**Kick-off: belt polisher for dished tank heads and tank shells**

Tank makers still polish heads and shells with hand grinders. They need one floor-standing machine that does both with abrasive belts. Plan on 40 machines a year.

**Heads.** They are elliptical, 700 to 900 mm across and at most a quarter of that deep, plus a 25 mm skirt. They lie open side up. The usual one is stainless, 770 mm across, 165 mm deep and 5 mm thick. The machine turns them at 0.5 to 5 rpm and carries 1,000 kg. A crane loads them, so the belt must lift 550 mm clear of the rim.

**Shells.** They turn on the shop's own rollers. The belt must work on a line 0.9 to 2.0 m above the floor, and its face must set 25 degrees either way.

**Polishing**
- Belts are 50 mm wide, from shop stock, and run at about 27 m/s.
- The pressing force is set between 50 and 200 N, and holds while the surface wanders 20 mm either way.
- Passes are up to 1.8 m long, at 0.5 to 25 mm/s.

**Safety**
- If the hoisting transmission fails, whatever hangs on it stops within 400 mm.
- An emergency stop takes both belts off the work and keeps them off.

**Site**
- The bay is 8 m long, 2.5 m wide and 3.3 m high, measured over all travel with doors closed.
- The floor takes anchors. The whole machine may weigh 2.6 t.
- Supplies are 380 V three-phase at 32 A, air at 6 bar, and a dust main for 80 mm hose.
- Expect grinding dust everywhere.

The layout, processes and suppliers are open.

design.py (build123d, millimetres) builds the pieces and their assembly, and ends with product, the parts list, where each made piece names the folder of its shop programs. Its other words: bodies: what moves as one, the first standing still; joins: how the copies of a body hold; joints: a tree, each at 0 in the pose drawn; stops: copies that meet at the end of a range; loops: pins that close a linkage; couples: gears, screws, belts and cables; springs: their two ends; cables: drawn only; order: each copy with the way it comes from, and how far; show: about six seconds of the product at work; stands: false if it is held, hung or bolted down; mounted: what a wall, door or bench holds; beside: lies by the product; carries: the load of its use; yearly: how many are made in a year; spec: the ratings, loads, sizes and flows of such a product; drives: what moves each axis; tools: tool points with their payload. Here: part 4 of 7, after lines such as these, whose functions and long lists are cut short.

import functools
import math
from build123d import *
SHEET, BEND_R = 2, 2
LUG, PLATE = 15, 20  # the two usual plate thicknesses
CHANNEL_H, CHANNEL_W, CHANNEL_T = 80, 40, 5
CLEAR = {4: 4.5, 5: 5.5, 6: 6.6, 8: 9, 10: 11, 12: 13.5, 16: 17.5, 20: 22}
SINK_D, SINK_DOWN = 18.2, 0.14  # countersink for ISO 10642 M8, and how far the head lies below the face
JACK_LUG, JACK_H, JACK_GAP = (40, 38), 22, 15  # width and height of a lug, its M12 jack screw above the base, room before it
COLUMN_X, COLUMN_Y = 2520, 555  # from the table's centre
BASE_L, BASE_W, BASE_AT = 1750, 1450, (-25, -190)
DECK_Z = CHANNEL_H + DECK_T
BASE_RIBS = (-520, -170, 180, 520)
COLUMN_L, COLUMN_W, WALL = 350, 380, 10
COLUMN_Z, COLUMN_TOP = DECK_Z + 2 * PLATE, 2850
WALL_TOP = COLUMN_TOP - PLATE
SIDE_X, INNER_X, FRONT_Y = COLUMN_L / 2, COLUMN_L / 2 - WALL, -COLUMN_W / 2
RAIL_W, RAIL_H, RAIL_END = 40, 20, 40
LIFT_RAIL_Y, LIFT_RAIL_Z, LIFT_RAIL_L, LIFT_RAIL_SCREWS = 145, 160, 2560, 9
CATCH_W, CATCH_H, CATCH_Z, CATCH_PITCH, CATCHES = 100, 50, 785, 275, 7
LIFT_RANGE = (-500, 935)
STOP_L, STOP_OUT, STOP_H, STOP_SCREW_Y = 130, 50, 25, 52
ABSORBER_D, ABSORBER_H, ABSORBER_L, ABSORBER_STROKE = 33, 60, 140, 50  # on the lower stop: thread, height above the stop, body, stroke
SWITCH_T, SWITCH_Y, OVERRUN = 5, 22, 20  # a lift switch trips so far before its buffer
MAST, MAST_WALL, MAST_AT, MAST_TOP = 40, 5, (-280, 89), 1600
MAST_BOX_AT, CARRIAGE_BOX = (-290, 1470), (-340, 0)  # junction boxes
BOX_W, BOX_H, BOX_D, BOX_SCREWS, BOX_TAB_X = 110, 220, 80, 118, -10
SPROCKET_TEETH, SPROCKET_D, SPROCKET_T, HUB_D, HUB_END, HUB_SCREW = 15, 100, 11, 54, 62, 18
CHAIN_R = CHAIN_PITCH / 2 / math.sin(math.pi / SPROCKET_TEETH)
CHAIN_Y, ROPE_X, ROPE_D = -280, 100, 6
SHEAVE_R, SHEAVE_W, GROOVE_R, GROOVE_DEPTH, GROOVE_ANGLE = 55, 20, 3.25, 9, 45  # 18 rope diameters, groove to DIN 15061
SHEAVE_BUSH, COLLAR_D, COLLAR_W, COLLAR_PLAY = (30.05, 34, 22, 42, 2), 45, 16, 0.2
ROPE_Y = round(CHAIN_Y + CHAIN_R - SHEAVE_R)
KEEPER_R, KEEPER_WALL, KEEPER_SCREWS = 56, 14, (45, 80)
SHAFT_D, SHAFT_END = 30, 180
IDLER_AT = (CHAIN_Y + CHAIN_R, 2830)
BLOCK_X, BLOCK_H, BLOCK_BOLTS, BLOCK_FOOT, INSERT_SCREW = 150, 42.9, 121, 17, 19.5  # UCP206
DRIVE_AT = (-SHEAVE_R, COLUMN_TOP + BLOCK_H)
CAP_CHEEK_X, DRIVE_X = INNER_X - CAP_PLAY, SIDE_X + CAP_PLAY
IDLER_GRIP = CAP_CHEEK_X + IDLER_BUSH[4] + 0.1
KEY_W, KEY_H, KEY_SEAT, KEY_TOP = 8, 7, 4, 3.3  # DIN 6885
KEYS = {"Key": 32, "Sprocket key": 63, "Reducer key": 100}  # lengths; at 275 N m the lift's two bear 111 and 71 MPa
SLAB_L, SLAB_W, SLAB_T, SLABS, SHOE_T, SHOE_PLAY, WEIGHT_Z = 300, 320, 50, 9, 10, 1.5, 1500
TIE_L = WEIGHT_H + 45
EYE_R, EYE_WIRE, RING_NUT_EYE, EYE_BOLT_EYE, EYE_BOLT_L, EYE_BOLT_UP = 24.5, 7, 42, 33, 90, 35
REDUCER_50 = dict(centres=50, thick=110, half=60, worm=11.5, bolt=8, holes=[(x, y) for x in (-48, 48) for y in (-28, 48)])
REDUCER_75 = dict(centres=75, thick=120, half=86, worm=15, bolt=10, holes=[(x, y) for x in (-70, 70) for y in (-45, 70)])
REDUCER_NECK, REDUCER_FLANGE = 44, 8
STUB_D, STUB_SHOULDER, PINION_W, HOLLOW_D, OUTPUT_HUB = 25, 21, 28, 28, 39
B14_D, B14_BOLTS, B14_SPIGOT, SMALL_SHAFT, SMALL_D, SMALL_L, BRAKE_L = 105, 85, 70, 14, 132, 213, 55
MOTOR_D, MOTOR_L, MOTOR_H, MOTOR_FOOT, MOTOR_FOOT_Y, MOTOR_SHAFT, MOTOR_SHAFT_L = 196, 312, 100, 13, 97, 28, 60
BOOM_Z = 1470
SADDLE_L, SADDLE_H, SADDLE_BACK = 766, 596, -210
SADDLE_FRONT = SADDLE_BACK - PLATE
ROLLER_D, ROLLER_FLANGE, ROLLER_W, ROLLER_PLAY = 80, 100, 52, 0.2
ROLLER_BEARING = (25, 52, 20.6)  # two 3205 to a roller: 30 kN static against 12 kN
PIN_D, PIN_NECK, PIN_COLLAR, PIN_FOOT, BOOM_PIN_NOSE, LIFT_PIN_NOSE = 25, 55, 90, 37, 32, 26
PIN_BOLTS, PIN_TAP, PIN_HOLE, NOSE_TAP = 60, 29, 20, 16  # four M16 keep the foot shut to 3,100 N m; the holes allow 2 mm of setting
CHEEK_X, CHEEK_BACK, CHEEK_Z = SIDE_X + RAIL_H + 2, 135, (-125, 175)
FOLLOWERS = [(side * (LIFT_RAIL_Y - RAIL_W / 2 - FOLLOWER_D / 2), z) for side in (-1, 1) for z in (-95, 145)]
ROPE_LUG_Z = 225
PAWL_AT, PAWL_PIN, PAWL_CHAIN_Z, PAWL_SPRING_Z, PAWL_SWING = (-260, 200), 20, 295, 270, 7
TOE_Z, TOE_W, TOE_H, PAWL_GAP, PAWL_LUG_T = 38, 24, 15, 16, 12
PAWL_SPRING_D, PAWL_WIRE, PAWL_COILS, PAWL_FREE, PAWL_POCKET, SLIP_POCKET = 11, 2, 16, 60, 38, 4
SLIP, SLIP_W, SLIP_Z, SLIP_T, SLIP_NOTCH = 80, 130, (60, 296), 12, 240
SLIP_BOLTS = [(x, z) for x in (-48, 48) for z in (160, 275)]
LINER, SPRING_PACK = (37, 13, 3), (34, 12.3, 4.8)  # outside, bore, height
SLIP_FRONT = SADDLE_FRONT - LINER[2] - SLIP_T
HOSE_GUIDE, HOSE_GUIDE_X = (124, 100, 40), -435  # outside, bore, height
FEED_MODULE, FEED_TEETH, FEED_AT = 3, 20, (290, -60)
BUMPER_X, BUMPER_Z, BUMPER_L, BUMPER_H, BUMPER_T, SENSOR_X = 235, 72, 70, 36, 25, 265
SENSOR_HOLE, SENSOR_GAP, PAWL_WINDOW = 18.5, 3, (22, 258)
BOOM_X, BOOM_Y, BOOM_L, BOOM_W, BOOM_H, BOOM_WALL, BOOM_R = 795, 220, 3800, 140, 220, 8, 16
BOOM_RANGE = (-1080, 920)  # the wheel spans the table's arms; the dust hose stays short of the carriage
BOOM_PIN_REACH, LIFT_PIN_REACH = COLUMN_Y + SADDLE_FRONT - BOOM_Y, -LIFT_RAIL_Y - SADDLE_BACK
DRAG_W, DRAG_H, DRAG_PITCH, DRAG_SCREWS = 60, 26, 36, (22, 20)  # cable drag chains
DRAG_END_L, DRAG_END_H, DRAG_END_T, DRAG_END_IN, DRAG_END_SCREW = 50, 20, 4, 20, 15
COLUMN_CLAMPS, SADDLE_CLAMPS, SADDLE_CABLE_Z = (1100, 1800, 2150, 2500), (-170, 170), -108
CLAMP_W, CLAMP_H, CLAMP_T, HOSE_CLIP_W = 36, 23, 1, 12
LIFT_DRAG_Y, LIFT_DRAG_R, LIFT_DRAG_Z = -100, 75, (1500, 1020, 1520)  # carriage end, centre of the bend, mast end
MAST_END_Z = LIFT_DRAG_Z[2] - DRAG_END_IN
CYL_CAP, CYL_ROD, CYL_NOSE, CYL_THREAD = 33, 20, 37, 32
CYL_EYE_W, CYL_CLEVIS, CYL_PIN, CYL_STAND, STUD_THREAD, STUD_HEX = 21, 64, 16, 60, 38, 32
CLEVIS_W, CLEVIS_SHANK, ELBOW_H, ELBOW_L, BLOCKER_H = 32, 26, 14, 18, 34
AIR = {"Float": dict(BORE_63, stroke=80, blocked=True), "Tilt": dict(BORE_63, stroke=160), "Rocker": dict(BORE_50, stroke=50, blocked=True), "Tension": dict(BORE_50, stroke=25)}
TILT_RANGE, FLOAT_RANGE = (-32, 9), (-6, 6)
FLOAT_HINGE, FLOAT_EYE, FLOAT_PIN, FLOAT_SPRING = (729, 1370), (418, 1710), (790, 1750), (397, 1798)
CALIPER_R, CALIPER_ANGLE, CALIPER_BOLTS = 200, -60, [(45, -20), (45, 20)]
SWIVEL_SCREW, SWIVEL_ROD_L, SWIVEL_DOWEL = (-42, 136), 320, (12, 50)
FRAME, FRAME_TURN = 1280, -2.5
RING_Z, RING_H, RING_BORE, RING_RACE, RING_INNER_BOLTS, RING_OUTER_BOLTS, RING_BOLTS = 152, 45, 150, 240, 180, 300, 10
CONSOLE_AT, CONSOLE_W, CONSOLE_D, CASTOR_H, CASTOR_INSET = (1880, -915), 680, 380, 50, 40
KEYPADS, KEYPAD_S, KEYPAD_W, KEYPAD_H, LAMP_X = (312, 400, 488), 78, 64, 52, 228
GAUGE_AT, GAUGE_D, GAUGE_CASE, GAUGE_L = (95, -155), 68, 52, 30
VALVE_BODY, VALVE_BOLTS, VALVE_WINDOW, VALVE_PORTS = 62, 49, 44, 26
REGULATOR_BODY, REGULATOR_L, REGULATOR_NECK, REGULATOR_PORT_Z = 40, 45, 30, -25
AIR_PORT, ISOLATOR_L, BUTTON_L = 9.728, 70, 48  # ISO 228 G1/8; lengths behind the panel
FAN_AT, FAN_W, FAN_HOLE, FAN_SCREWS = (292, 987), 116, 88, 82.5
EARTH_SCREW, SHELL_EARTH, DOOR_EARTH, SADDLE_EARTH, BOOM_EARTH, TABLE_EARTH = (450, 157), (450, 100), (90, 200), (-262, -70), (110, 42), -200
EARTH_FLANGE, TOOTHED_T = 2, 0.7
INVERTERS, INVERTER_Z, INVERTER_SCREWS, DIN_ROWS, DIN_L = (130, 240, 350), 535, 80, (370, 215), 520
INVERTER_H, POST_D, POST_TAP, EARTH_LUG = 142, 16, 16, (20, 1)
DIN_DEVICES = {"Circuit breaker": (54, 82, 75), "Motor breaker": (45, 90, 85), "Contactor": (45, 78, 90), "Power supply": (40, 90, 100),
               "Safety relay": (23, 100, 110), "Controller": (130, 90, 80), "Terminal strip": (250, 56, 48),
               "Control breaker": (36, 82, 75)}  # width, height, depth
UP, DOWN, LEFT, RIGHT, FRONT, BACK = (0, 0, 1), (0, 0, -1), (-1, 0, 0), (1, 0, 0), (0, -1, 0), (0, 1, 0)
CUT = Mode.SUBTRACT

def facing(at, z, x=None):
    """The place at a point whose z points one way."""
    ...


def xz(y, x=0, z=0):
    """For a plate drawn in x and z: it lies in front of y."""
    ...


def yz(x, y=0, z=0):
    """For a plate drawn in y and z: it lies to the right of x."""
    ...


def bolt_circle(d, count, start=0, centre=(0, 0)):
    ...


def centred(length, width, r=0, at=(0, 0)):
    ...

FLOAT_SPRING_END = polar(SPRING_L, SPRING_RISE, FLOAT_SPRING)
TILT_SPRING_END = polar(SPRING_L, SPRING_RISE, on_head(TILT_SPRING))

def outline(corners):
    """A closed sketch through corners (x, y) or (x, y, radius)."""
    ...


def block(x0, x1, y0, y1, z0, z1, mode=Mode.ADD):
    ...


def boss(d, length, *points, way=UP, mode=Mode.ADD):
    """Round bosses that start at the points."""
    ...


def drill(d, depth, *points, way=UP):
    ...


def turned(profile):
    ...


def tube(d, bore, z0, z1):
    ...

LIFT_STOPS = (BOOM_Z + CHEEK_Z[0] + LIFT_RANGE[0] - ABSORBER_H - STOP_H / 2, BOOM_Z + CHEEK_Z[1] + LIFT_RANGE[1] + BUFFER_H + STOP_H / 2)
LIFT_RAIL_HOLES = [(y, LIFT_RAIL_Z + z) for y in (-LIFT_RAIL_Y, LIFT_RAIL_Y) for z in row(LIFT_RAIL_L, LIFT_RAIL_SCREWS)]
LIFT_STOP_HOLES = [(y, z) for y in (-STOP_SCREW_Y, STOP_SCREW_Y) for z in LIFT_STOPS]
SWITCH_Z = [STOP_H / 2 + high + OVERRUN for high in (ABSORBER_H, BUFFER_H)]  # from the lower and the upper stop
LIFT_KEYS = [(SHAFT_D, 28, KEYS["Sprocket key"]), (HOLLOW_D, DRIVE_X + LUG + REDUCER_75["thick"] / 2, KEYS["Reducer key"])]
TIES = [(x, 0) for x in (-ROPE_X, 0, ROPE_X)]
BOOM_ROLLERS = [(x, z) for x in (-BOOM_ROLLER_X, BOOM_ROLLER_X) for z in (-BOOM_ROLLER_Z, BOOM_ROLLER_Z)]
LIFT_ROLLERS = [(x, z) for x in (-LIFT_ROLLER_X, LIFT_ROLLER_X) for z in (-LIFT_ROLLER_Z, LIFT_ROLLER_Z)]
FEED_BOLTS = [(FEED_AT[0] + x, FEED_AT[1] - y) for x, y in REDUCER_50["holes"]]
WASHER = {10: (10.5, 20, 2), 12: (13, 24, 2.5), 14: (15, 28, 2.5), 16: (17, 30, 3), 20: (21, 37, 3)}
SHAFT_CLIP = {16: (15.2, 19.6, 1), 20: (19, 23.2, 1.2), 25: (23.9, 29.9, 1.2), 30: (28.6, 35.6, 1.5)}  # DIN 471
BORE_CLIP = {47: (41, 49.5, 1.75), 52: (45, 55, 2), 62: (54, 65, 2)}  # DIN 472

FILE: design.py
def make_keypad():
    """An inverter's remote display, held in its window by spring clips."""
    with BuildPart() as piece:
        extrude(outline(centred(KEYPAD_W + 8, KEYPAD_H + 8, 3)), 6)
        block(-KEYPAD_W / 2, KEYPAD_W / 2, -KEYPAD_H / 2, KEYPAD_H / 2, -18, 0)
        barb = [(KEYPAD_W / 2 + 0.6, -SHEET - 0.05), (KEYPAD_W / 2, -SHEET - 6)]
        extrude(Plane.XZ * outline(barb + [(-x, z) for x, z in barb[::-1]]), 5, both=True)
        block(-26, 26, 6, 24, 5, 6, CUT)
        boss(14, 10, (18, -12, 6))
        boss(8, 2, (-22, -12, 6), (-10, -12, 6), (2, -12, 6))
    return piece.part


def make_fan_grille():
    with BuildPart() as piece:
        extrude(outline(centred(FAN_W, FAN_W, 4)), 6)
        with GridLocations(1, 8, 1, 9):
            Box(72, 4, 12, mode=CUT)
        drill(CLEAR[4], 6, *centred(FAN_SCREWS, FAN_SCREWS))
    return piece.part


def make_cabinet_fan():
    with BuildPart() as piece:
        extrude(outline(centred(92, 92, 5)), 25)
        drill(FAN_HOLE, 25, (0, 0, 0))
        boss(40, 25, (0, 0, 0))
        with Locations((0, 0, 22)):
            with PolarLocations(0, 2, angular_range=180):
                Box(90, 5, 6)
        drill(4, 25, *centred(FAN_SCREWS, FAN_SCREWS))
    return piece.part


def make_inverter():
    with BuildPart() as piece:
        extrude(outline(centred(85, 2 * INVERTER_SCREWS + 16, 4)), 3)
        extrude(outline(centred(85, INVERTER_H, 4)), 125)
        with Locations((0, 0, 22)):
            with GridLocations(10, 1, 7, 1):
                Box(5, INVERTER_H, 30, mode=CUT)  # heat sink
        block(-30, 30, 10, 55, 123, 125, CUT)
        drill(CLEAR[5], 3, (0, -INVERTER_SCREWS, 0), (0, INVERTER_SCREWS, 0))
    return piece.part


def make_earth_lug():
    """Its barrel points to -x."""
    length, thick = EARTH_LUG
    with BuildPart() as piece:
        boss(12, thick, (0, 0, 0))
        block(-length, 0, -2.5, 2.5, 0, thick)
        boss(6, 10, (-length, 0, 3.2), way=RIGHT)
        drill(6.4, thick, (0, 0, 0))
    return piece.part


def make_earth_stud():
    return turned([(0, 0), (13, 0), (13, EARTH_FLANGE), (6, EARTH_FLANGE), (6, EARTH_FLANGE + 10), (0, EARTH_FLANGE + 10)])


def make_toothed_washer():
    """Drawn flat, without its teeth."""
    return tube(11, 6.4, 0, TOOTHED_T)


def make_din_rail():
    """EN 60715 top hat, 35 x 7.5, along x."""
    half = [(13.5, 0), (13.5, 6.5), (17.5, 6.5), (17.5, 7.5), (12.5, 7.5), (12.5, 1)]
    with BuildPart() as piece:
        extrude(Plane.YZ * outline(half + [(-y, z) for y, z in half[::-1]]), DIN_L / 2, both=True)
        drill(CLEAR[5], 1, (8 - DIN_L / 2, 0, 0), (DIN_L / 2 - 8, 0, 0))
    return piece.part


def din_device(name):
    """Its foot hooks behind the rail's flanges."""
    width, high, deep = DIN_DEVICES[name]
    half = [(high / 2, 3), (high / 2, 0.65 * deep), (22, 0.65 * deep), (22, deep)]
    with BuildPart() as piece:
        extrude(Plane.YZ * outline(half + [(-y, z) for y, z in half[::-1]]), width / 2, both=True)
        block(-width, width, -17.5, 17.5, 6.5, 7.5, CUT)
        block(-width, width, -16.8, 16.8, 3, 6.5, CUT)
    return piece.part


def make_circuit_breaker():
    return din_device("Circuit breaker")


def make_control_breaker():
    return din_device("Control breaker")


def make_motor_breaker():
    return din_device("Motor breaker")


def make_contactor():
    return din_device("Contactor")


def make_power_supply():
    return din_device("Power supply")


def make_safety_relay():
    return din_device("Safety relay")


def make_controller():
    return din_device("Controller")


def make_terminal_strip():
    return din_device("Terminal strip")


# ---------------------------------------------------------------- list of pieces

MILD, SHEET_STEEL, C45, ALUMINIUM = "mild steel S235", "steel DC01", "steel C45", "aluminium 6061-T6"
BLUE, YELLOW, AMBER, BLACK, GREY, PALE = (f"{colour} paint" for colour in ("#2456a4", "#ffd60a", "#fcb614", "#1b1c1f", "#6b6d70", "#dde0db"))

MADE = [
    (MILD, BLACK, "Base long channel, Base short channel, Base rib, Frame channel, Frame cross member, Frame half member, Table drive plate, Pedestal, Ring seat, "
                  "Left arm channel, Right arm channel, Arm end, Arm end cap, Stop slide, Stop strip, Stop heel, Stop post, Counterweight slab, Table switch bracket"),
    (MILD, GREY, "Base deck, Base pad, Shell arm, Tensioner back, Tensioner shelf, Fork crown, Fork front leg, Fork rear leg, Tracking lug, Tracking block, Guard post, Guide shelf"),
    (MILD, BLUE, "Column foot, Column left wall, Column right wall, Column back wall, Column front wall, Column gusset, Catch block, Lower lift stop, Upper lift stop, Cable mast, Column cap, "
                 "Cap cheek, Lift drive plate, Boom, Boom flange, Flange rib, Swivel flange, Boom stop, Head plate, Head lug, Float rod post, Float spring post, Swing plate, "
                 "Swing rib, Swing arm, Tilt cylinder lug, Tilt spring lug, Cradle plate, Cradle cheek, Cradle apron, Tilt lever, Lever yoke, Tilt rod post, Tilt spring post, "
                 "Belt arm, Guard stay, Nozzle stay, Swivel disc, Swivel pilot, Shell shelf, Shelf rib, Shelf lug, Shelf outrigger, Shell nozzle stay, Rocker plate, "
                 "Rocker lug, Rocker cheek, Rocker lever, Table disc, Disc hub, Disc rim, Disc rib, Cap ledge, Chain keeper, Lower switch plate, Upper switch plate, Cable fence, Swivel lug, Tilt sector, Brake arm"),
    (MILD, AMBER, "Saddle, Saddle cheek, Saddle bumper, Rope lug, Pawl lug, Drag chain arm, Slip plate, Jack lug, Hose guide"),
    (SHEET_STEEL, BLUE, "Column hatch"),
    (MILD, YELLOW, "Guard switch tab"),
    (MILD, PALE, "Mounting post"),
    (SHEET_STEEL, AMBER, "Upper cover, Lower cover, Cable shelf, Chain tray"),
    (SHEET_STEEL, YELLOW, "Guard back, Guard band, Guard door, Guard ear"),
    (SHEET_STEEL, GREY, "Vee guard, Vee guard band"),
    (SHEET_STEEL, PALE, "Console left side, Console right side, Console back, Console hood, Console desk, Console apron, Console front, Console floor, Console door, Instrument lid, Desk lid, "
                        "Desk left side, Desk right side, Hood left side, Hood right side"),
    (C45, "steel", "Column rail, Boom rail, Rack, Feed pinion, Table pinion, Flanged roller, Rope sheave, Catch pawl, "
                   "Hinge pin, Pawl pin, Cylinder stud, Wheel hub, Wheel axle, Axle sleeve, Shell spindle, Spindle spacer, Spindle housing, Swivel nut"),
    ("hardened shaft steel", "steel", "Guide rod"),
    ("alloy steel 42CrMo4", "steel", "Boom roller pin, Lift roller pin, Idler shaft, Lift shaft"),  # from quenched and tempered bar
    (MILD, "zinc steel", "End washer, Mounting plate"),
    (ALUMINIUM, "aluminium", "Drive pulley, Shell wheel hub, Vee pulley"),
    ("rubber NBR", "black rubber", "Wheel tyre, Shell wheel tyre"),
    ("acetal (POM)", "white plastic", "Counterweight shoe"),
    ("spring steel", "steel", "Pawl spring"),
]
PIECES = {name: {"folder": name.lower().replace(" ", "_"), "material": material, "finish": finish} for material, finish, names in MADE for name in names.split(", ")}
PITCH = {4: 0.7, 5: 0.8, 6: 1, 8: 1.25, 10: 1.5, 12: 1.75, 14: 2, 16: 2, 20: 2.5}
STEEL, ZINC, IRON, ALLOY = (MILD, "steel"), (MILD, "zinc steel"), ("cast iron", GREY), ("aluminium A380", "#b4c0c6 paint")


def plastic(colour):
    return "PA6", f"{colour} plastic"


def thread(d, z0, z1, at=(0, 0), male=False, pitch=None):
    return {"male": male, "d": d, "pitch": pitch or PITCH[d], "from": [*at[:2], z0], "to": [*at[:2], z1]}


def buy(piece, sold_as, look, grams=None, *threads, **more):
    PIECES[piece] = {"bought": sold_as, "material": look[0], "finish": look[1], **({"grams": grams} if grams else {}), **({"threads": list(threads)} if threads else {}), **more}


def standard(kind, norm, d, length=None):
    """Screws are class 8.8 or better; those in tapped holes go in with thread locker."""
    size = f"M{d}x{length}" if length else f"M{d}"
    PIECES[f"{kind} {size}"] = {"bought": f"{norm} {size}"}
    return f"{kind} {size}"


HEX_BOLT, CAP_SCREW, BUTTON_SCREW, SUNK_SCREW, SET_SCREW, NUT, LOCK_NUT, FLAT_WASHER = (functools.partial(standard, *kind) for kind in (
    ("Hex bolt", "ISO4017"), ("Cap screw", "ISO4762"), ("Button screw", "ISO7380"), ("Sunk screw", "ISO10642"), ("Set screw", "ISO4026"), ("Nut", "ISO4032"),
    ("Lock nut", "ISO7040"), ("Washer", "ISO7089")))

for name, at in (("Swing arm", FLOAT_SPRING), ("Float spring post", FLOAT_SPRING_END), ("Tilt spring lug", TILT_SPRING_END), ("Tilt spring post", (0, 0))):
    PIECES[name]["threads"] = [thread(10, 0, LUG, at)]
PIECES["Motor jack lug"] = {**PIECES["Jack lug"], "finish": BLUE}
PIECES["Cylinder stud"]["threads"] = [thread(16, -4, -STUD_THREAD, male=True)]
PIECES["Fork crown"]["threads"] = [thread(16, 0, PLATE, pitch=1.5)]
PIECES["Lower lift stop"]["threads"] = [thread(ABSORBER_D, -STOP_H / 2, STOP_H / 2, (CHEEK_X + LUG / 2 - SIDE_X, 0), pitch=1.5)]

PIECES.update({"Rod nut": {"bought": "ISO4035 M16x1.5"}, "Clinch nut": {"bought": "CLINCH M5"}, "Tie rod": {"bought": f"ROD M16x{TIE_L}"},
               "Swivel screw": {"bought": f"ROD M16x{SWIVEL_ROD_L}"}, "Swivel dowel": {"bought": "ISO2338 {}x{}".format(*SWIVEL_DOWEL)}})
for size in SHAFT_CLIP:
    buy(f"Shaft circlip {size}", f"shaft circlip DIN 471 {size} x {SHAFT_CLIP[size][2]}", ("spring steel", "blackened steel"), flexible=True)
for size in BORE_CLIP:
    buy(f"Bore circlip {size}", f"bore circlip DIN 472 {size} x {BORE_CLIP[size][2]}", ("spring steel", "blackened steel"), flexible=True)
buy("Wedge washer", "wedge lock washer pair 10.7 x 16.6", ZINC)
for name, length in KEYS.items():
    buy(name, f"parallel key DIN 6885 A {KEY_W} x {KEY_H} x {length}", (C45, "steel"))
buy("Shaft collar", "set collar DIN 705 A 30", ZINC, 100, {"male": False, "d": 8, "pitch": 1.25, "from": [0, COLLAR_D / 2, 0], "to": [0, SHAFT_D / 2, 0]})
buy("Slip liner", "brass washer DIN 9021 13 x 37 x 3", ("brass C260", "brass"))
buy("Disc spring pack", "three nested disc springs 34 x 12.3 x 1.5, 10 kN", ("spring steel", "blackened steel"))
buy("Sheave bush", "flanged PTFE-lined plain bush 30 x 34 x 22, bore 30.05 as fitted", ("phosphor bronze", "bronze"))
buy("Rod wiper", "felt wiper ring 16 x 28 x 4", ("felt", "grey paint"))
buy("Rail wiper", "way wiper strip 30 x 5, 56 long", plastic("black"))
buy("Tail spring", "extension spring 4 x 32 with screwed-in M16 end plug, free length 140, 4.9 N/mm", ("spring steel", "blackened steel"), 450, thread(16, 0, 25))
buy("Tilt brake", "spring-applied, air-released caliper brake, 2.8 kN on an 8 mm disc", ("aluminium A380", BLACK), 2200, *[thread(10, 0, 25, at) for at in CALIPER_BOLTS])
buy("Ring nut", "ring nut DIN 582 M16", ZINC, 240, thread(16, 0, 22))
buy("Eye bolt", "long-shank lifting eye bolt M16 x 90", ZINC, 370, thread(16, 0, -EYE_BOLT_L, male=True))
buy("Rod clevis", "rod clevis ISO 8140 M16 x 1.5", ZINC, 330, thread(16, -CYL_CLEVIS, -32, pitch=1.5))
buy("Clip pin", "pin with spring clip for a rod clevis 16 x 32", ("spring steel", "zinc steel"))
buy("Clevis pin", "clevis pin ISO 8140 16 x 32, hardened", (C45, "zinc steel"))
buy("Chain anchor", "chain anchor clevis for 12B-1, with connecting link", ZINC, 370)
buy("Hinge bush", "flanged PTFE-lined plain bush 20 x 23 x 21.5", ("phosphor bronze", "bronze"))
buy("Guide bush", "flanged PTFE-lined plain bush 16 x 18 x 17", ("phosphor bronze", "bronze"))
buy("Idler bush", "flanged PTFE-lined plain bush 30 x 34 x 22", ("phosphor bronze", "bronze"))
for ring in ("inner", "outer"):
    buy(f"Wheel bearing {ring}", "ball bearing 6204-2RS C3", ("bearing steel 100Cr6", "steel"))
    buy(f"Roller bearing {ring}", "double-row ball bearing 3205-2RS C3", ("bearing steel 100Cr6", "steel"), 90)
    buy(f"Spindle bearing {ring}", "ball bearing 6206-2RS C3", ("bearing steel 100Cr6", "steel"), 100)
buy("Track roller stud", "eccentric stud track roller KRE35-PP", ("bearing steel 100Cr6", "steel"), 100, thread(16, -14, -32, male=True, pitch=1.5))
buy("Track roller ring", "eccentric stud track roller KRE35-PP", ("bearing steel 100Cr6", "steel"), 80)
buy("Pillow block housing", "pillow block bearing UCP206", IRON, 1000)
buy("Pillow block insert", "pillow block bearing UCP206", ("bearing steel 100Cr6", "steel"), 180, {"male": False, "d": 6, "pitch": 1, "from": [0, 20, INSERT_SCREW], "to": [0, 15, INSERT_SCREW]})
buy("Sprocket", "sprocket 12B-1, 15 hardened teeth, long hub, bore 30", (C45, "blackened steel"), 1200, {"male": False, "d": 8, "pitch": 1.25, "from": [0, HUB_D / 2, HUB_SCREW], "to": [0, 15, HUB_SCREW]})
buy("Rubber buffer", "rubber buffer 40 x 20, M8 stud", ("rubber NR", "black rubber"), 55, thread(8, 0, -20, male=True))
buy("Shock absorber", "emergency shock absorber M33 x 1.5, stroke 50, 600 J", (MILD, "blackened steel"), 650, thread(ABSORBER_D, 0, -ABSORBER_L, male=True, pitch=1.5))
buy("Limit switch", "inductive limit switch M18, 24 V, range 8", ("brass C360", "chrome"), 70, thread(18, 0, -52, male=True, pitch=1))
buy("Guard switch", "inductive safety switch M18, 24 V, two channels", ("brass C360", "chrome"), 80, thread(18, 0, -52, male=True, pitch=1))
buy("Switch nut", "sensor nut M18 x 1", ("brass C360", "chrome"), 8, thread(18, 0, 4, pitch=1))
buy("Slewing inner ring", "sealed slewing ring bearing, external gear module 4, 96 teeth", ("alloy steel 42CrMo4", "blackened steel"), 8000)
buy("Slewing gear ring", "sealed slewing ring bearing, external gear module 4, 96 teeth", ("alloy steel 42CrMo4", "blackened steel"), 19000,
    *[thread(12, RING_H, 5, at) for at in bolt_circle(RING_OUTER_BOLTS, RING_BOLTS)])
buy("Dish belt", "abrasive belt 2280 x 50", ("fabric", "#8d8a8c paint"), 130)
buy("Shell belt", "abrasive belt 1380 x 50", ("fabric", "#4a4b4e paint"), 80)
buy("Vee belt", "cogged V-belt XPA 1357", ("rubber CR", "black rubber"), 170)

buy("Balance spring", "extension spring 4 x 32, free length 290, 2.2 N/mm", ("spring steel", "blackened steel"), 380)
buy("Stop pad", "rubber pad 56 x 20 x 4, 80 Shore A", ("rubber NBR", "black rubber"))
buy("Dish", "stainless dished head 770 x 5", ("stainless steel 304", "stainless steel"), prop=True)

for axis, rating, grams in (("Lift", "0.55 kW 2-pole with 4 N m spring brake and encoder", 4600), ("Feed", "0.37 kW 4-pole with encoder", 4600), ("Table", "0.75 kW 2-pole", 6000)):
    motor = f"induction motor IEC 71 B14, 380 V {rating}"
    buy(f"{axis} motor housing", motor, ALLOY, grams, *[thread(6, 0, -14, at) for at in bolt_circle(B14_BOLTS, 4, 45)])
    buy(f"{axis} motor cowl", motor, (SHEET_STEEL, "#c9ced2 paint"), 250)
    buy(f"{axis} motor rotor", motor, STEEL, 1800)
buy("Lift motor brake", PIECES["Lift motor rotor"]["bought"], (MILD, BLACK), 2000)
for axis in ("Lift", "Feed"):
    buy(f"{axis} motor encoder", PIECES[f"{axis} motor rotor"]["bought"], ("aluminium A380", BLACK), 250)
for axis, reducer, grams in (("Lift", "double worm reducer 50/75, 400:1", (2000, 500, 1000)), ("Feed", "worm reducer 50 with planetary first stage, 180:1, with output shaft", (2000, 500, 1700)),
                             ("Table", "worm reducer 75, 100:1, with output shaft", (5000, 1100, 3700))):
    buy(f"{axis} reducer case", reducer, ALLOY, grams[0])
    buy(f"{axis} reducer worm", reducer, ("case-hardening steel 16MnCr5", "steel"), grams[1])
    buy(f"{axis} reducer wheel", reducer, (C45, "steel"), grams[2])
for part, look, grams in (("case", ALLOY, 5000), ("worm", STEEL, 1100), ("wheel", ("phosphor bronze", "bronze"), 2900)):
    buy(f"Lift output {part}", PIECES["Lift reducer case"]["bought"], look, grams)
for part, look, grams, threads in (("housing", ("aluminium A380", "#9fb6c2 paint"), 20000, []), ("cowl", (SHEET_STEEL, "#9fb6c2 paint"), 700, []), ("sensor", ("aluminium A380", BLACK), 250, []),
                                   ("rotor", STEEL, 8000, [thread(10, MOTOR_SHAFT_L, MOTOR_SHAFT_L - 26)])):
    buy(f"Belt motor {part}", "induction motor IEC 100L B3, 380 V 4 kW 2-pole, with 24 V direction sensor", look, grams, *threads)

for job, size in AIR.items():
    bore, stroke = size["bore"], size["stroke"]
    cylinder = f"air cylinder ISO 15552 {bore} x {stroke}" + ", with pilot-operated check valve" * size.get("blocked", False)
    buy(f"{job} cylinder barrel", cylinder, (ALUMINIUM, "aluminium"), round(0.08 * bore * (40 + stroke)))
    buy(f"{job} cylinder front", cylinder, ("aluminium A380", BLACK), 6 * bore, *[thread(8, 0, -18, at) for at in centred(size["screws"], size["screws"])])
    buy(f"{job} cylinder rear", cylinder, ("aluminium A380", BLACK), 8 * bore)
    buy(f"{job} cylinder rod", cylinder, (C45, "chrome"), 7 * bore + 2.5 * stroke, thread(16, CYL_NOSE, CYL_NOSE + CYL_THREAD, male=True, pitch=1.5))
for job in ("Float", "Tilt"):
    buy(f"{job} cylinder switch", PIECES[f"{job} cylinder rod"]["bought"], plastic("black"), 5)
buy("Dump valve", "3/2 soft-start and dump solenoid valve G1/4, 24 V 3 W, with silencer", ("aluminium A380", BLACK), 380)
buy("Solenoid valve", "3/2 solenoid valve G1/8, 24 V 3 W, with silencer", ("aluminium A380", BLACK), 210)
buy("Pressure switch", "air pressure switch 1-8 bar, 24 V", plastic("black"), 90)
buy("Sensor box", "sensor distributor, six 4-pin M8 sockets", plastic("black"), 60)
buy("Tension regulator", "air regulator G1/4 with gauge", ("aluminium A380", BLACK), 280)
buy("Tension valve", "5/2 hand valve G1/4", ("aluminium A380", BLACK), 220)
buy("Tube block", "multi-tube push-in connector, 8 ways", plastic("black"), 60)
buy("Air unit", "air filter, regulator and lubricator G1/4 with lockable venting shut-off", ("aluminium A380", "#3a3b3e paint"), 550)

buy("Spiral duct", "spiral duct 80 x 2560", ("galvanised steel DX51D", "zinc steel"), 3200)
buy("Duct tee", "duct tee 80", ("galvanised steel DX51D", "zinc steel"))
buy("Dish nozzle", "duct bend 80, 90 degrees, long leg", ("galvanised steel DX51D", "zinc steel"))
buy("Shell nozzle", "duct bend 80, 30 degrees", ("galvanised steel DX51D", "zinc steel"))
buy("Duct clip", "P-clip 80", ZINC, flexible=True)
buy("Boom drag chain", "cable drag chain 20 x 52, 2.4 m", plastic("black"), 1900)
buy("Lift drag chain", "cable drag chain 20 x 52, 1.2 m", plastic("black"), 950)
buy("Drag chain end", "end bracket for a drag chain 20 x 52", plastic("black"))
buy("Cable clamp", "screw-down cable strap 43 x 21", plastic("black"))
buy("Hose clip", "worm-drive hose clip 70-90 x 12", ("stainless steel 304", "stainless steel"), flexible=True)
buy("Junction box", "junction box 110 x 220 x 80 with 36 two-tier terminals and glands", ("ABS", "grey plastic"), 950)
for half in ("pin", "door"):
    buy(f"Hinge {half} half", "weld-on bullet hinge 10 x 50", ZINC)
for part, look in (("base", ZINC), ("lever", ZINC), ("grip", ("PVC", "#e2471c plastic"))):
    buy(f"Latch {part}", "weld-on toggle latch", look)
buy("Castor", "stem castor 38 with brake, M8", ZINC, 120, thread(8, 0, 15, male=True))
for kind, size, high in (("Conduit", 32, 5), ("Tube", 25, 5), ("Cable", 20, 4)):
    buy(f"{kind} gland", f"{kind.lower()} gland M{size} x 1.5", plastic("black"), None, thread(size, 0, -10, male=True, pitch=1.5))
    buy(f"{kind} gland nut", f"gland lock nut M{size} x 1.5", plastic("black"), None, thread(size, 0, high, pitch=1.5))
PANEL_THREAD = thread(22, 0, -14, male=True, pitch=1)
buy("Panel nut", "panel nut M22 x 1", plastic("black"), 3, thread(22, 0, 5, pitch=1))
for device, sold_as, colour, grams in (("Green button", "lit push button 22 mm, 24 V, green", "#18b48c", 45), ("White button", "reset push button 22 mm, 24 V, white", "white", 45),
                                       ("Power lamp", "pilot lamp 22 mm, 24 V 0.5 W", "#b3202a", 25), ("Key switch", "key switch 22 mm, 24 V", "#c8c8c8", 70),
                                       ("Selector switch", "selector switch 22 mm, 24 V", "black", 50), ("Emergency stop", "emergency stop 22 mm, two NC contacts", "#e8362f", 70),
                                       ("Main isolator", "main isolator switch 380 V 32 A", "#e8362f", 80)):
    buy(device, sold_as, plastic(colour), grams, PANEL_THREAD)
buy("Desk regulator", "relieving air regulator G1/8, panel mount, vented through its knob", plastic("black"), 190, thread(REGULATOR_NECK, 0, 12, male=True, pitch=1.5),
    *[{"male": False, "d": AIR_PORT, "pitch": 0.907, "from": [side * REGULATOR_BODY / 2, 0, REGULATOR_PORT_Z], "to": [side * 10, 0, REGULATOR_PORT_Z]} for side in (-1, 1)])
buy("Regulator nut", "panel nut M30 x 1.5", plastic("#e8362f"), 5, thread(REGULATOR_NECK, 0, 8, pitch=1.5))
buy("Desk valve", "4/3 rotary hand valve G1/8, closed centre, bottom ports, with silencer", ("aluminium A380", "#cfc8ae paint"), 350,
    *[thread(5, 0, 12, at) for at in centred(VALVE_BOLTS, VALVE_BOLTS)], *[thread(AIR_PORT, 0, 10, at, pitch=0.907) for at in bolt_circle(VALVE_PORTS, 3, 180)])
buy("Desk valve lever", PIECES["Desk valve"]["bought"], plastic("black"), 30)
buy("Desk gauge", "panel pressure gauge 52, 0-6 bar, G1/8", ("zinc", "chrome"), 110, thread(GAUGE_CASE, 0, -20, male=True, pitch=1.5), thread(AIR_PORT, -GAUGE_L, 10 - GAUGE_L, pitch=0.907))
buy("Gauge nut", "ring nut M52 x 1.5 for a panel gauge", plastic("black"), 10, thread(GAUGE_CASE, 0, 8, pitch=1.5))
buy("Lid seal", "self-adhesive foam seal 20 x 3", ("foam", "black rubber"))
buy("Isolator block", PIECES["Main isolator"]["bought"], plastic("light grey"), 150)
buy("Grommet", "grommet for 8 mm air tube", ("rubber NBR", "black rubber"))
buy("Door lock body", "quarter-turn cam lock 22 mm", ("zinc", "chrome"), 35, PANEL_THREAD)
buy("Door lock wing", "quarter-turn cam lock 22 mm", ("zinc", "chrome"), 40)
buy("Door lock cam", "quarter-turn cam lock 22 mm", ZINC, 28)
buy("Door seal", "self-adhesive foam seal 8 x 6", ("foam", "black rubber"))
buy("Keypad", "inverter remote keypad", plastic("black"), 60)
buy("Fan grille", "filter grille 116 x 116", plastic("#3c3c3c"), 70)
buy("Cabinet fan", "fan 92 x 25, 24 V 3 W", plastic("black"), 100, *[thread(4, 0, 25, at) for at in centred(FAN_SCREWS, FAN_SCREWS)])
buy("Inverter", "inverter 380 V 0.75 kW 2.5 A with brake relay", plastic("#2f3236"), 1200)
buy("Earth stud", "flanged weld stud M6 x 10", STEEL, None, thread(6, EARTH_FLANGE, EARTH_FLANGE + 10, male=True))
buy("Toothed washer", "toothed lock washer DIN 6798 A 6.4", ("spring steel", "zinc steel"))
buy("Earth lug", "crimp ring lug 6.4 for 6 mm2, tinned", ("copper", "zinc steel"))
buy("Din rail", "DIN rail 35 x 7.5 x 520", ZINC)
for device, sold_as, grams in (("Circuit breaker", "circuit breaker 3-pole C10", 350), ("Motor breaker", "motor breaker 6.3-10 A", 300), ("Contactor", "contactor 3-pole 25 A with mirror contact, coil 24 V", 380),
                               ("Power supply", "power supply 380 V to 24 V 2.5 A, short-circuit proof", 330), ("Safety relay", "safety relay 24 V, two two-channel inputs, monitored reset, instant and delayed outputs", 180),
                               ("Control breaker", "circuit breaker 2-pole C2", 230),
                               ("Controller", "PLC 24 V, 32 inputs, 24 outputs", 550), ("Terminal strip", "terminal strip, 40 two-tier ways with earth terminals", 450)):
    buy(device, sold_as, plastic("light grey"), grams)


# ---------------------------------------------------------------- assembly

PLACES, BODIES, JOINS, JOINTS, STOPS, LOOPS, COUPLES, SPRINGS = {}, {"frame": []}, [], [], [], [], [], []


def numbers(vector, digits=4):
    return [round(value, digits) + 0.0 for value in vector]


def listed(names):
    return [names] if isinstance(names, str) else list(names)


def go(direction, travel=100):
    return Vector(direction) * travel


class Bench:
    """A sub-assembly. Its pieces are placed in one frame, in the order in which they are fitted.

    `by` is the way from a piece's place outward: a length along its own z, a move, or a list of moves."""

    def __init__(self, name, body, frame=Location()):
        self.name, self.body, self.frame, self.steps = name, body, frame, []

    def aside(self, name, body=None, frame=Location()):
        return Bench(name, body or self.body, self.frame * frame)

    def on(self, body=None, frame=Location()):
        """The same sub-assembly, seen from another frame or body."""
        view = self.aside(self.name, body, frame)
        view.steps = self.steps
        return view

    def point(self, *at):
        return numbers((self.frame * Pos(*at)).position)

    def way(self, move, place=Location()):
        frame = self.frame * place
        return (frame * Pos(Vector(move))).position - frame.position

    def copy(self, piece, place, body=None):
        PLACES.setdefault(piece, []).append(self.frame * place)
        name = f"{piece}-{len(PLACES[piece])}"
        BODIES.setdefault(body or self.body, []).append(name)
        return name

    def step(self, names, by, place=Location(), **more):
        if isinstance(by, list):
            more["path"] = [numbers(self.way(move)) for move in by]
        elif self.steps and by is not None:
            move = self.way(by) if isinstance(by, Vector) else self.way((0, 0, by), place)
            more.update({"from": numbers(move.normalized(), 6), "travel": round(move.length)})
        self.steps.append({"put": list(names), **more})

    def put(self, piece, *places, by=100, body=None, together=False, **joins):
        places = places or [Location()]
        names = [self.copy(piece, place, body) for place in places]
        for group, place in [(names, places[0])] if together else zip(([name] for name in names), places):
            self.step(group, by, place)
        JOINS.extend([name, other, kind] for kind, others in joins.items() for other in listed(others) for name in names)
        return names if len(names) > 1 else names[0]

    def screws(self, piece, points, way, by=None):
        """Screws, nuts or washers whose seats lie at the points and face one way."""
        length = int(piece.split("x")[-1]) if piece.split()[-1].count("x") else 25
        return self.put(piece, *[facing(point, way) for point in points], by=by or length + 2, together=True)

    def bolts_on_washers(self, bolt, d, points, way, by=None):
        self.screws(FLAT_WASHER(d), points, way, by)
        return self.screws(bolt, [Vector(point) + go(way, WASHER[d][2]) for point in points], way, by)

    def unit(self, parts, place, by=100):
        """A bought unit; parts: {piece: its body}."""
        names = [self.copy(piece, place, body) for piece, body in parts.items()]
        self.step(names, by, place)
        return names

    def take(self, group, by=100, **more):
        self.steps.extend(step for step in group.steps if "group" in step)
        self.steps.append({"group": group.name, "steps": [step for step in group.steps if "group" not in step]})
        self.step(["@" + group.name], by if any("put" in step for step in self.steps) else None, **more)

    def joint(self, name, on, at, axis, span=None, kind="hinge", moves=None, **more):
        JOINTS.append({"name": name, "type": kind, "on": on, "moves": moves or name, "at": self.point(*at), "axis": numbers(self.way(axis), 6),
                       **({"range": list(span)} if span else {}), **more})


def join(kind, one, *others):
    JOINS.extend([one, other, kind] for other in others)


def stop(joint, at, *between):
    STOPS.append({"joint": joint, "at": at, "between": list(between)})


def couple(follows, drive, *between, **how):
    COUPLES.append({"follows": follows, "drive": drive, **({"between": list(between)} if between else {}), **how})


def pinned(bench, pin, d, grip, place, body=None, **joins):
    """A headed pin with its circlip."""
    bench.put(pin, place, by=-grip - 10, body=body, **joins)
    bench.put(f"Shaft circlip {d}", place * Pos(0, 0, grip + 0.25), by=12, body=body)


def fit_cable_clamps(bench, *places, screw=8):
    bench.put("Cable clamp", *places, by=30, together=True)
    bench.put(BUTTON_SCREW(5, screw), *[place * Pos(0, 0, CLAMP_T) for place in places], by=screw + 4, together=True)


def fit_jack_screw(bench, lug, gap, length):
    """Through the lug at a place, onto what lies `gap` below it."""
    bench.put(NUT(12), lug * Pos(0, 0, PLATE), by=20)
    bench.put(HEX_BOLT(12, length), lug * Pos(0, 0, length - gap), by=length + 2)


def fit_junction_box(bench, place, screw, by=100):
    bench.put("Junction box", place, by=by)
    bench.put(BUTTON_SCREW(5, screw), *[place * Pos(BOX_TAB_X, side * BOX_SCREWS, 3) for side in (-1, 1)], by=screw + 2, together=True)


def fit_chain_end(bench, place, length):
    bench.put("Drag chain end", place, by=40)
    bench.put(SUNK_SCREW(5, length), *[place * Pos(side * DRAG_END_SCREW, 0, DRAG_END_T) for side in (-1, 1)], by=40, together=True)


EARTHS = {}


def fit_earth(bench, name, place, on=None):
    """A lug under a toothed washer: on a stud that is welded to `on`, or else under a screw of its own."""
    if on:
        bench.put("Earth stud", place, by=20, weld=on)
        place = place * Pos(0, 0, EARTH_FLANGE)
    bench.put("Earth lug", place, by=20)
    bench.put("Toothed washer", place * Pos(0, 0, EARTH_LUG[1]), by=20)
    bench.put(NUT(6) if on else BUTTON_SCREW(6, 8), place * Pos(0, 0, EARTH_LUG[1] + TOOTHED_T), by=20)
    EARTHS[name] = (bench.body, bench.frame * place)


def gearmotor(bench, axis, size, place, wheel, ratio, box=0):
    """A worm reducer with its motor, built aside; `wheel` is the joint that its wheel turns."""
    drive, rotor = bench.aside(f"{axis} gearmotor".lower(), frame=place), f"{axis} rotor".lower()
    parts = drive.unit({f"{axis} reducer case": None, f"{axis} reducer worm": rotor, f"{axis} reducer wheel": wheel}, Location())
    face, y = size["half"] + REDUCER_NECK, -size["centres"]
    flange = facing((face, y, 0), LEFT, FRONT)
    fixed = [f"{axis} motor {part}" for part in ("housing", "cowl", "brake", "encoder") if f"{axis} motor {part}" in PIECES]
    drive.step([*[drive.copy(part, flange * Rot(0, 0, box)) for part in fixed], drive.copy(f"{axis} motor rotor", flange, rotor)], go(RIGHT))
    for v, w in bolt_circle(B14_BOLTS, 4, 45):
        drive.screws(HEX_BOLT(6, 20), [(face - REDUCER_FLANGE, y + v, w)], LEFT, [go(LEFT, 22), (0, 0, 2 * w)])
    drive.joint(rotor, bench.body, (0, y, 0), RIGHT)
    couple(rotor, wheel, parts[1], parts[2], ratio=ratio, unit=True)
    return drive


COLUMN = Pos(COLUMN_X, COLUMN_Y, 0)
CARRIAGE = COLUMN * Pos(0, 0, BOOM_Z)
BOOM = Pos(BOOM_X, BOOM_Y, BOOM_Z)
SHELL = BOOM * Pos(BOOM_L, 0, 0)
TABLE = Rot(0, 0, FRAME_TURN)
CONSOLE = Pos(*CONSOLE_AT, 0)
CHAIN_RATIO = -math.degrees(1 / CHAIN_R)


def build_base():
    base, (x, y), z = Bench("base", "frame", COLUMN), BASE_AT, CHANNEL_H / 2
    sides = base.put("Base long channel", facing((x, y - BASE_W / 2 + CHANNEL_W, z), FRONT, RIGHT))
    ends = base.put("Base short channel", *[facing((x + side * (BASE_L / 2 - CHANNEL_W), y, z), (side, 0, 0), BACK) for side in (-1, 1)], weld=sides)
    ribs = base.put("Base rib", *[facing((rib, y, z), RIGHT, BACK) for rib in BASE_RIBS], by=go(UP), weld=sides)
    back = base.put("Base long channel", facing((x, y + BASE_W / 2 - CHANNEL_W, z), BACK, RIGHT), weld=ends + ribs)
    deck = base.put("Base deck", Pos(0, 0, CHANNEL_H), weld=[sides, back, *ends, *ribs])
    base.put("Base pad", Pos(0, 0, DECK_Z), weld=deck)
    mast = base.put("Cable mast", Pos(*MAST_AT, 0), weld=deck)
    fit_earth(base, "column", facing((MAST_AT[0] + MAST / 2, MAST_AT[1], MAST_BOX_AT[1] - 120), RIGHT, DOWN), mast)
    fit_chain_end(base, facing((MAST_AT[0], MAST_AT[1] - MAST / 2, MAST_END_Z), FRONT, UP), 10)
    return base


def build_column():
    column = Bench("column", "frame", COLUMN)
    foot = column.put("Column foot", Pos(0, 0, DECK_Z + PLATE))
    left = column.put("Column left wall", facing((-INNER_X, 0, 0), LEFT, FRONT), by=go(UP), weld=foot)
    back = column.put("Column back wall", xz(-FRONT_Y), by=go(BACK, 200), weld=[foot, left])
    front = column.put("Column front wall", xz(FRONT_Y + WALL), by=go(FRONT, 200), weld=[foot, left])
    right = column.put("Column right wall", yz(INNER_X), weld=[foot, back, front])
    for x, wall in ((-SIDE_X, left), (INNER_X, right)):
        column.put("Column gusset", yz(x, -FRONT_Y, COLUMN_Z), by=go(BACK, 200), weld=[foot, wall])
    column.put("Catch block", *[xz(FRONT_Y, 0, CATCH_Z + k * CATCH_PITCH) for k in range(CATCHES)], together=True, weld=front)  # along sides and bottom
    column.put("Cap ledge", Pos(0, 0, WALL_TOP - PLATE), by=go(BACK), weld=back)
    fit_cable_clamps(column, *[facing((0, -FRONT_Y, z), BACK, UP) for z in COLUMN_CLAMPS])
    for side in (-1, 1):  # the ground rails are shimmed parallel within 0.1, and their holes spotted through into the welded column
        column.put("Column rail", *[facing((side * SIDE_X, y, LIFT_RAIL_Z), (side, 0, 0), UP) for y in (-LIFT_RAIL_Y, LIFT_RAIL_Y)], together=True)
        column.screws(SUNK_SCREW(8, 30), [(side * (SIDE_X + RAIL_H - SINK_DOWN), y, z) for y, z in LIFT_RAIL_HOLES], (side, 0, 0))
    return column


def limit_switch(bench, place, proud, wall, piece="Limit switch"):
    """Through a wall whose face lies at `place`, between two nuts."""
    switch = bench.aside(f"{piece.lower()} {len(PLACES.get(piece, [])) + 1}", frame=place)
    switch.put(piece, Pos(0, 0, proud))
    switch.put("Switch nut", by=25)
    bench.take(switch, 70, place=place)
    bench.put("Switch nut", place * facing((0, 0, -wall), DOWN), by=40)


def fit_lift_stops(column):
    """The cheek passes each switch sideways on its way to the buffer."""
    face = SIDE_X + STOP_OUT
    kinds = (("Lower", "Shock absorber", 170), ("Upper", "Rubber buffer", 100))
    for (name, bumper, out), z, side, end, high in zip(kinds, LIFT_STOPS, (1, -1), LIFT_RANGE, SWITCH_Z):
        bracket, holder = column.aside(f"lift stop at {end}"), column.aside(f"lift switch at {end}")
        bracket.put(f"{name} lift stop", Pos(SIDE_X, 0, z))
        stop("lift", end, "Saddle cheek-2", bracket.put(bumper, facing((CHEEK_X + LUG / 2, 0, z + side * STOP_H / 2), (0, 0, side)), by=out))
        holder.put(f"{name} switch plate", facing((face + SWITCH_T * (side < 0), 0, z), (side, 0, 0), BACK))
        limit_switch(holder, facing((face, SWITCH_Y, z + side * high), LEFT), face - CHEEK_X - LUG - SENSOR_GAP, SWITCH_T)
        column.take(bracket, go(RIGHT))
        column.take(holder, go(RIGHT))
    column.screws(CAP_SCREW(10, 65), [(face + SWITCH_T, y, z) for y, z in LIFT_STOP_HOLES], RIGHT)


def build_counterweight():
    weight, z = Bench("counterweight", "counterweight", COLUMN * Pos(0, 0, WEIGHT_Z)), 0
    for layer in range(SLABS + 2):
        piece, thick = ("Counterweight shoe", SHOE_T) if layer in (1, SLABS) else ("Counterweight slab", SLAB_T)
        weight.put(piece, Pos(0, 0, z))
        z += thick
    weight.screws("Tie rod", [(x, y, z + 22) for x, y in TIES], UP, TIE_L + 10)
    weight.screws(LOCK_NUT(16), [(x, y, 0) for x, y in TIES], DOWN)
    weight.screws("Ring nut", [(x, y, z) for x, y in TIES[::2]], UP)
    # The ropes alone carry the weight. The chain's tail has only this spring's 250 N, so a sprocket that runs free trips the pawl as a broken chain does.
    weight.put("Tail spring", facing((*TIES[1], z), UP, BACK))
    weight.joint("counterweight", "frame", (0, 0, 0), DOWN, LIFT_RANGE, "slide")
    couple("counterweight", "lift", ratio=1, cable=True)
    return weight


def fit_wheels(shaft, by=None):
    """A sprocket, and each side of it a sheave that runs free between two collars; returns the places of the set screws."""
    shaft.put("Sprocket", by=by or -260)
    screws, half = [Pos(0, 0, HUB_SCREW)], (SHEAVE_W + COLLAR_W) / 2 + COLLAR_PLAY
    for flip in (Rot(0, 180, 0), Location()):
        name = f"sheave {len(PLACES.get('Rope sheave', [])) + 1}"
        collars = [flip * Pos(0, 0, ROPE_X + z) for z in (-half, half + SHEAVE_BUSH[4])]
        sheave = shaft.aside(name, name, flip * Pos(0, 0, ROPE_X - SHEAVE_W / 2))
        shaft.put("Shaft collar", collars[0], by=by or 260)
        sheave.put("Sheave bush", Pos(0, 0, SHEAVE_W), press=sheave.put("Rope sheave"))
        shaft.take(sheave, by or 260, place=flip)
        shaft.put("Shaft collar", collars[1], by=by or 260)
        shaft.joint(name, shaft.body, (flip * Pos(0, 0, ROPE_X)).position, UP)
        screws += collars
    return [place * facing((0, HUB_D / 2, 0), BACK) for place in screws]


def build_head_gear():
    cap = Bench("head gear", "frame", COLUMN)
    top = cap.put("Column cap", Pos(0, 0, WALL_TOP))
    cheeks = cap.put("Cap cheek", yz(-CAP_CHEEK_X), yz(CAP_CHEEK_X - PLATE), by=go(DOWN), weld=top)
    cap.put("Lift drive plate", yz(DRIVE_X, *DRIVE_AT), weld=top)
    for side, cheek in zip((-1, 1), cheeks):
        cap.put("Idler bush", facing((side * CAP_CHEEK_X, *IDLER_AT), (side, 0, 0)), press=cheek)
    for name, at in (("idler shaft", IDLER_AT), ("lift shaft", DRIVE_AT)):
        cap.joint(name, "frame", (0, *at), RIGHT)
        couple(name, "lift", ratio=CHAIN_RATIO, cable=True)  # the lift shaft drives the carriage, by a roller chain
    idler = cap.on("idler shaft", facing((0, *IDLER_AT), RIGHT, UP))
    set_screws = fit_wheels(idler, go(BACK, 150))
    idler.put("Idler shaft", by=-400)
    idler.put("Shaft circlip 30", *[flip * Pos(0, 0, IDLER_GRIP + 0.05) for flip in (Location(), Rot(180, 0, 0))], by=20)
    idler.put(SET_SCREW(8, 12), *set_screws, by=50, together=True)

    shaft = cap.aside("lift shaft", "lift shaft", yz(0, *DRIVE_AT))
    keys = [facing((d / 2 - KEY_SEAT, 0, z), RIGHT, UP) for d, z, _ in LIFT_KEYS]
    shaft.put("Lift shaft")
    shaft.put("Sprocket key", keys[0])
    shaft.put(SET_SCREW(8, 12), *fit_wheels(shaft), by=50, together=True)
    for side in (-1, 1):
        place = facing((0, 0, side * BLOCK_X), (0, 0, side), (side, 0, 0))
        shaft.unit({"Pillow block housing": "frame", "Pillow block insert": None}, place, by=200)
        shaft.put(SET_SCREW(6, 6), place * facing((0, SHAFT_D / 2 + 6, INSERT_SCREW), BACK), by=40)
    shaft.put("Reducer key", keys[1])
    cap.take(shaft, [go(UP, 20), go(LEFT, 150), go(UP, 200)])
    cap.bolts_on_washers(HEX_BOLT(14, 35), 14, [(x, y, COLUMN_TOP + BLOCK_FOOT) for x, y, _ in centred(2 * BLOCK_X, BLOCK_BOLTS, at=(0, DRIVE_AT[0]))], UP)
    cap.put("Chain keeper", yz(-PLATE / 2), by=go(BACK))
    cap.screws(CAP_SCREW(8, 35), [(0, y, COLUMN_TOP + PLATE) for y in KEEPER_SCREWS], UP)
    return cap


def fit_lift_drive(column):
    output = yz(DRIVE_X + LUG + REDUCER_75["thick"] / 2, *DRIVE_AT)
    face, y = REDUCER_75["half"] + REDUCER_NECK, -REDUCER_75["centres"]
    first = output * facing((face + REDUCER_50["thick"] / 2, y, 0), LEFT, UP)
    drive = gearmotor(column, "Lift", REDUCER_50, first, "lift layshaft", 5, box=180)
    parts = {"case": None, "worm": "lift layshaft", "wheel": "lift shaft"}
    drive.steps[0]["put"] += [column.copy(f"Lift output {part}", output, body) for part, body in parts.items()]
    drive.joint("lift layshaft", "frame", (0, 0, 0), UP)
    couple("lift layshaft", "lift shaft", "Lift output worm-1", "Lift output wheel-1", ratio=80, unit=True)
    column.take(drive, go(RIGHT, 150))
    column.screws(CAP_SCREW(10, 130), [(output * Pos(x, y, REDUCER_75["thick"] / 2)).position for x, y in REDUCER_75["holes"]], RIGHT)


def fit_roller(saddle, name, pin, reach, place, slide, rail, by):
    """A roller on its pin, built aside. The place's x points to the jack screw that sets it before its foot is bolted tight."""
    roller, seat, width = saddle.aside(name, frame=place), saddle.on(frame=place), ROLLER_BEARING[2]
    shell = roller.put("Flanged roller", Pos(0, 0, reach), body=name)
    rings = [roller.unit({"Roller bearing inner": None, "Roller bearing outer": name}, Pos(0, 0, reach + z)) for z in (-width, 0)]
    join("press", shell, *[outer for _, outer in rings])
    roller.put("Bore circlip 52", Pos(0, 0, reach + width + 0.05), by=30, body=name)
    roller.put(pin, by=-100, press=[inner for inner, _ in rings])
    roller.put("Shaft circlip 25", Pos(0, 0, reach + width + 0.05), by=40)
    roller.joint(name, "carriage", (0, 0, reach), UP)
    couple(name, slide, shell, rail, friction=True)
    saddle.take(roller, by)
    seat.bolts_on_washers(HEX_BOLT(16, 45), 16, [(x, y, -PLATE) for x, y in bolt_circle(PIN_BOLTS, 4, 45)], DOWN)
    fit_jack_screw(seat, ROLLER_JACK, JACK_GAP, 50)


ROLLER_JACK = facing((PIN_COLLAR / 2 + JACK_GAP, 0, JACK_H), RIGHT, BACK)
BOOM_SEATS = [facing((x, SADDLE_FRONT, z), FRONT, (0, 0, z)) for x, z in BOOM_ROLLERS]
LIFT_SEATS = [facing((x, SADDLE_BACK, z), BACK, (x, 0, 0)) for x, z in LIFT_ROLLERS]
OVER_FLANGES = [go(UP, (ROLLER_FLANGE - ROLLER_D) / 2 + 2), go(FRONT, 300)]


def fit_boom_rollers(saddle, upper):
    """The boom is craned onto the lower pair; the upper rollers then go on, and come off, one at a time."""
    for k, (place, (_, z)) in enumerate(zip(BOOM_SEATS, BOOM_ROLLERS), 1):
        if (z > 0) == upper:
            fit_roller(saddle, f"boom roller {k}", "Boom roller pin", BOOM_PIN_REACH, place, "feed", f"Boom rail-{1 + upper}", OVER_FLANGES)


def fit_fall_catch(saddle):
    catch, span = saddle.aside("fall catch"), PAWL_GAP + 2 * PAWL_LUG_T
    slip = catch.put("Slip plate", xz(SLIP_FRONT + SLIP_T))
    lugs = catch.put("Pawl lug", yz(-span / 2), yz(PAWL_GAP / 2), by=go(FRONT), weld=slip)
    catch.put("Pawl spring", xz(SLIP_FRONT + SLIP_POCKET, 0, PAWL_SPRING_Z))
    pawl = catch.put("Catch pawl", yz(-LUG / 2), by=go(FRONT), body="pawl")
    pinned(catch, "Pawl pin", PAWL_PIN, span, yz(-span / 2, *PAWL_AT), press=lugs[0])
    catch.put("Chain anchor", facing((0, CHAIN_Y, PAWL_CHAIN_Z), DOWN, RIGHT), by=-100, body="chain anchor")
    catch.joint("chain anchor", "pawl", (0, CHAIN_Y, PAWL_CHAIN_Z), RIGHT, (-PAWL_SWING, 0), holds_by="load")
    pinned(catch, "Clevis pin", CYL_PIN, CLEVIS_W, yz(-CLEVIS_W / 2, CHAIN_Y, PAWL_CHAIN_Z), "pawl")
    catch.joint("pawl", "carriage", (0, *PAWL_AT), RIGHT, (0, PAWL_SWING), holds_by="load")
    stop("pawl", 0, pawl, slip)
    stop("pawl", PAWL_SWING, pawl, "Column front wall-1")
    SPRINGS.append({"copy": "Pawl spring-1", "from": ["carriage", catch.point(0, SLIP_FRONT + SLIP_POCKET, PAWL_SPRING_Z)],
                    "to": ["pawl", catch.point(0, SLIP_FRONT - PAWL_POCKET, PAWL_SPRING_Z)]})
    saddle.screws("Slip liner", [(x, SADDLE_FRONT, z) for x, z in SLIP_BOLTS], FRONT)
    saddle.take(catch, go(FRONT, 150))
    for piece, out in (("Slip liner", 0), ("Disc spring pack", LINER[2]), (HEX_BOLT(12, 40), LINER[2] + SPRING_PACK[2])):
        saddle.screws(piece, [(x, SLIP_FRONT - out, z) for x, z in SLIP_BOLTS], FRONT)


DRAG_ARM_Y, DRAG_ARM_Z = LIFT_DRAG_Y - DRAG_H / 2, LIFT_DRAG_Z[0] - BOOM_Z + DRAG_SCREWS[0]
HOSE_GUIDE_AT = (HOSE_GUIDE_X, DRAG_ARM_Y + HOSE_GUIDE[0] / 2, DRAG_ARM_Z - HOSE_GUIDE[2] / 2)

def build_carriage():
    saddle = Bench("carriage", "carriage", CARRIAGE)
    back = saddle.put("Saddle", xz(SADDLE_BACK))
    cheeks = saddle.put("Saddle cheek", yz(-CHEEK_X - LUG), yz(CHEEK_X), by=go(BACK), weld=back)
    saddle.put("Saddle bumper", *[xz(SADDLE_FRONT, side * (BUMPER_X - BUMPER_L / 2), BUMPER_Z) for side in (-1, 1)], weld=back)
    saddle.put("Rope lug", *[Pos(side * ROPE_X, 0, ROPE_LUG_Z) for side in (-1, 1)], by=go(FRONT), weld=back)
    saddle.put("Jack lug", *[seat * ROLLER_JACK for seat in BOOM_SEATS], by=go(FRONT), together=True, weld=back)
    saddle.put("Jack lug", *[seat * ROLLER_JACK for seat in LIFT_SEATS], by=go(BACK), together=True, weld=back)
    arm = saddle.put("Drag chain arm", xz(DRAG_ARM_Y, 0, DRAG_ARM_Z), by=go(LEFT, 200), weld=cheeks[0])
    saddle.put("Hose guide", Pos(*HOSE_GUIDE_AT), by=go(BACK), weld=arm)
    fit_earth(saddle, "carriage", facing((SADDLE_EARTH[0], SADDLE_BACK, SADDLE_EARTH[1]), BACK, DOWN), back)
    fit_cable_clamps(saddle, *[xz(SADDLE_FRONT, x, SADDLE_CABLE_Z) for x in SADDLE_CLAMPS])

    fit_fall_catch(saddle)
    ropes, top = [(side * ROPE_X, ROPE_Y) for side in (-1, 1)], ROPE_LUG_Z + PLATE  # two nuts set each rope's length, 15 either way
    saddle.screws(NUT(16), [(x, y, top) for x, y in ropes], UP)
    saddle.put("Eye bolt", *[Pos(x, y, top + EYE_BOLT_UP) for x, y in ropes], together=True)
    saddle.screws(LOCK_NUT(16), [(x, y, ROPE_LUG_Z) for x, y in ropes], DOWN)

    for k, (place, (x, _)) in enumerate(zip(LIFT_SEATS, LIFT_ROLLERS), 1):
        fit_roller(saddle, f"lift roller {k}", "Lift roller pin", LIFT_PIN_REACH, place, "lift", f"Column rail-{1 + 2 * (x > 0)}", go(BACK))
    fit_boom_rollers(saddle, upper=False)
    for side in (-1, 1):
        for y, z in FOLLOWERS:
            name = f"track roller {len(PLACES.get('Track roller ring', [])) + 1}"
            _, ring = saddle.unit({"Track roller stud": None, "Track roller ring": name}, facing((side * CHEEK_X, y, z), (-side, 0, 0)))
            saddle.joint(name, "carriage", (side * (CHEEK_X - 10), y, z), RIGHT)
            couple(name, "lift", ring, f"Column rail-{2 + side + (y > 0)}", friction=True)
        saddle.screws("Rod nut", [(side * (CHEEK_X + LUG), y, z) for y, z in FOLLOWERS], (side, 0, 0))
        limit_switch(saddle, xz(SADDLE_FRONT, side * SENSOR_X, BUMPER_Z), BOOM_PIN_REACH - BOOM_W / 2 - BUMPER_T - SENSOR_GAP, PLATE)

    thick = REDUCER_50["thick"]
    place = facing((FEED_AT[0], SADDLE_BACK + thick / 2, FEED_AT[1]), BACK, RIGHT)
    saddle.take(gearmotor(saddle, "Feed", REDUCER_50, place, "feed pinion", 180), go(BACK))
    saddle.screws(CAP_SCREW(8, 120), [(x, SADDLE_BACK + thick, z) for x, z in FEED_BOLTS], BACK)
    fit_pinion(saddle, "Feed pinion", "feed pinion", place, thick)
    fit_junction_box(saddle, facing((CARRIAGE_BOX[0], SADDLE_BACK, CARRIAGE_BOX[1]), BACK, LEFT), 12, go(LEFT, 150))
    # The lowest 400 serve the shell head: the PLC frees them only with the boom right back, both head cylinders in, and the table parked on its switch.
    saddle.joint("lift", "frame", (0, 0, 0), UP, LIFT_RANGE, "slide", "carriage", after={"feed": BOOM_RANGE[1], "tilt": TILT_RANGE[1], "float": FLOAT_RANGE[1]})
    return saddle


def fit_pinion(bench, piece, joint, reducer, thick):
    seat = reducer * Pos(0, 0, -thick / 2 - STUB_SHOULDER - PINION_W)
    bench.put(piece, seat, by=-50, body=joint)
    bench.put("Shaft circlip 25", seat * Pos(0, 0, -1.25), by=-20, body=joint)
    bench.aside(joint, frame=reducer).joint(joint, bench.body, (0, 0, 0), UP)
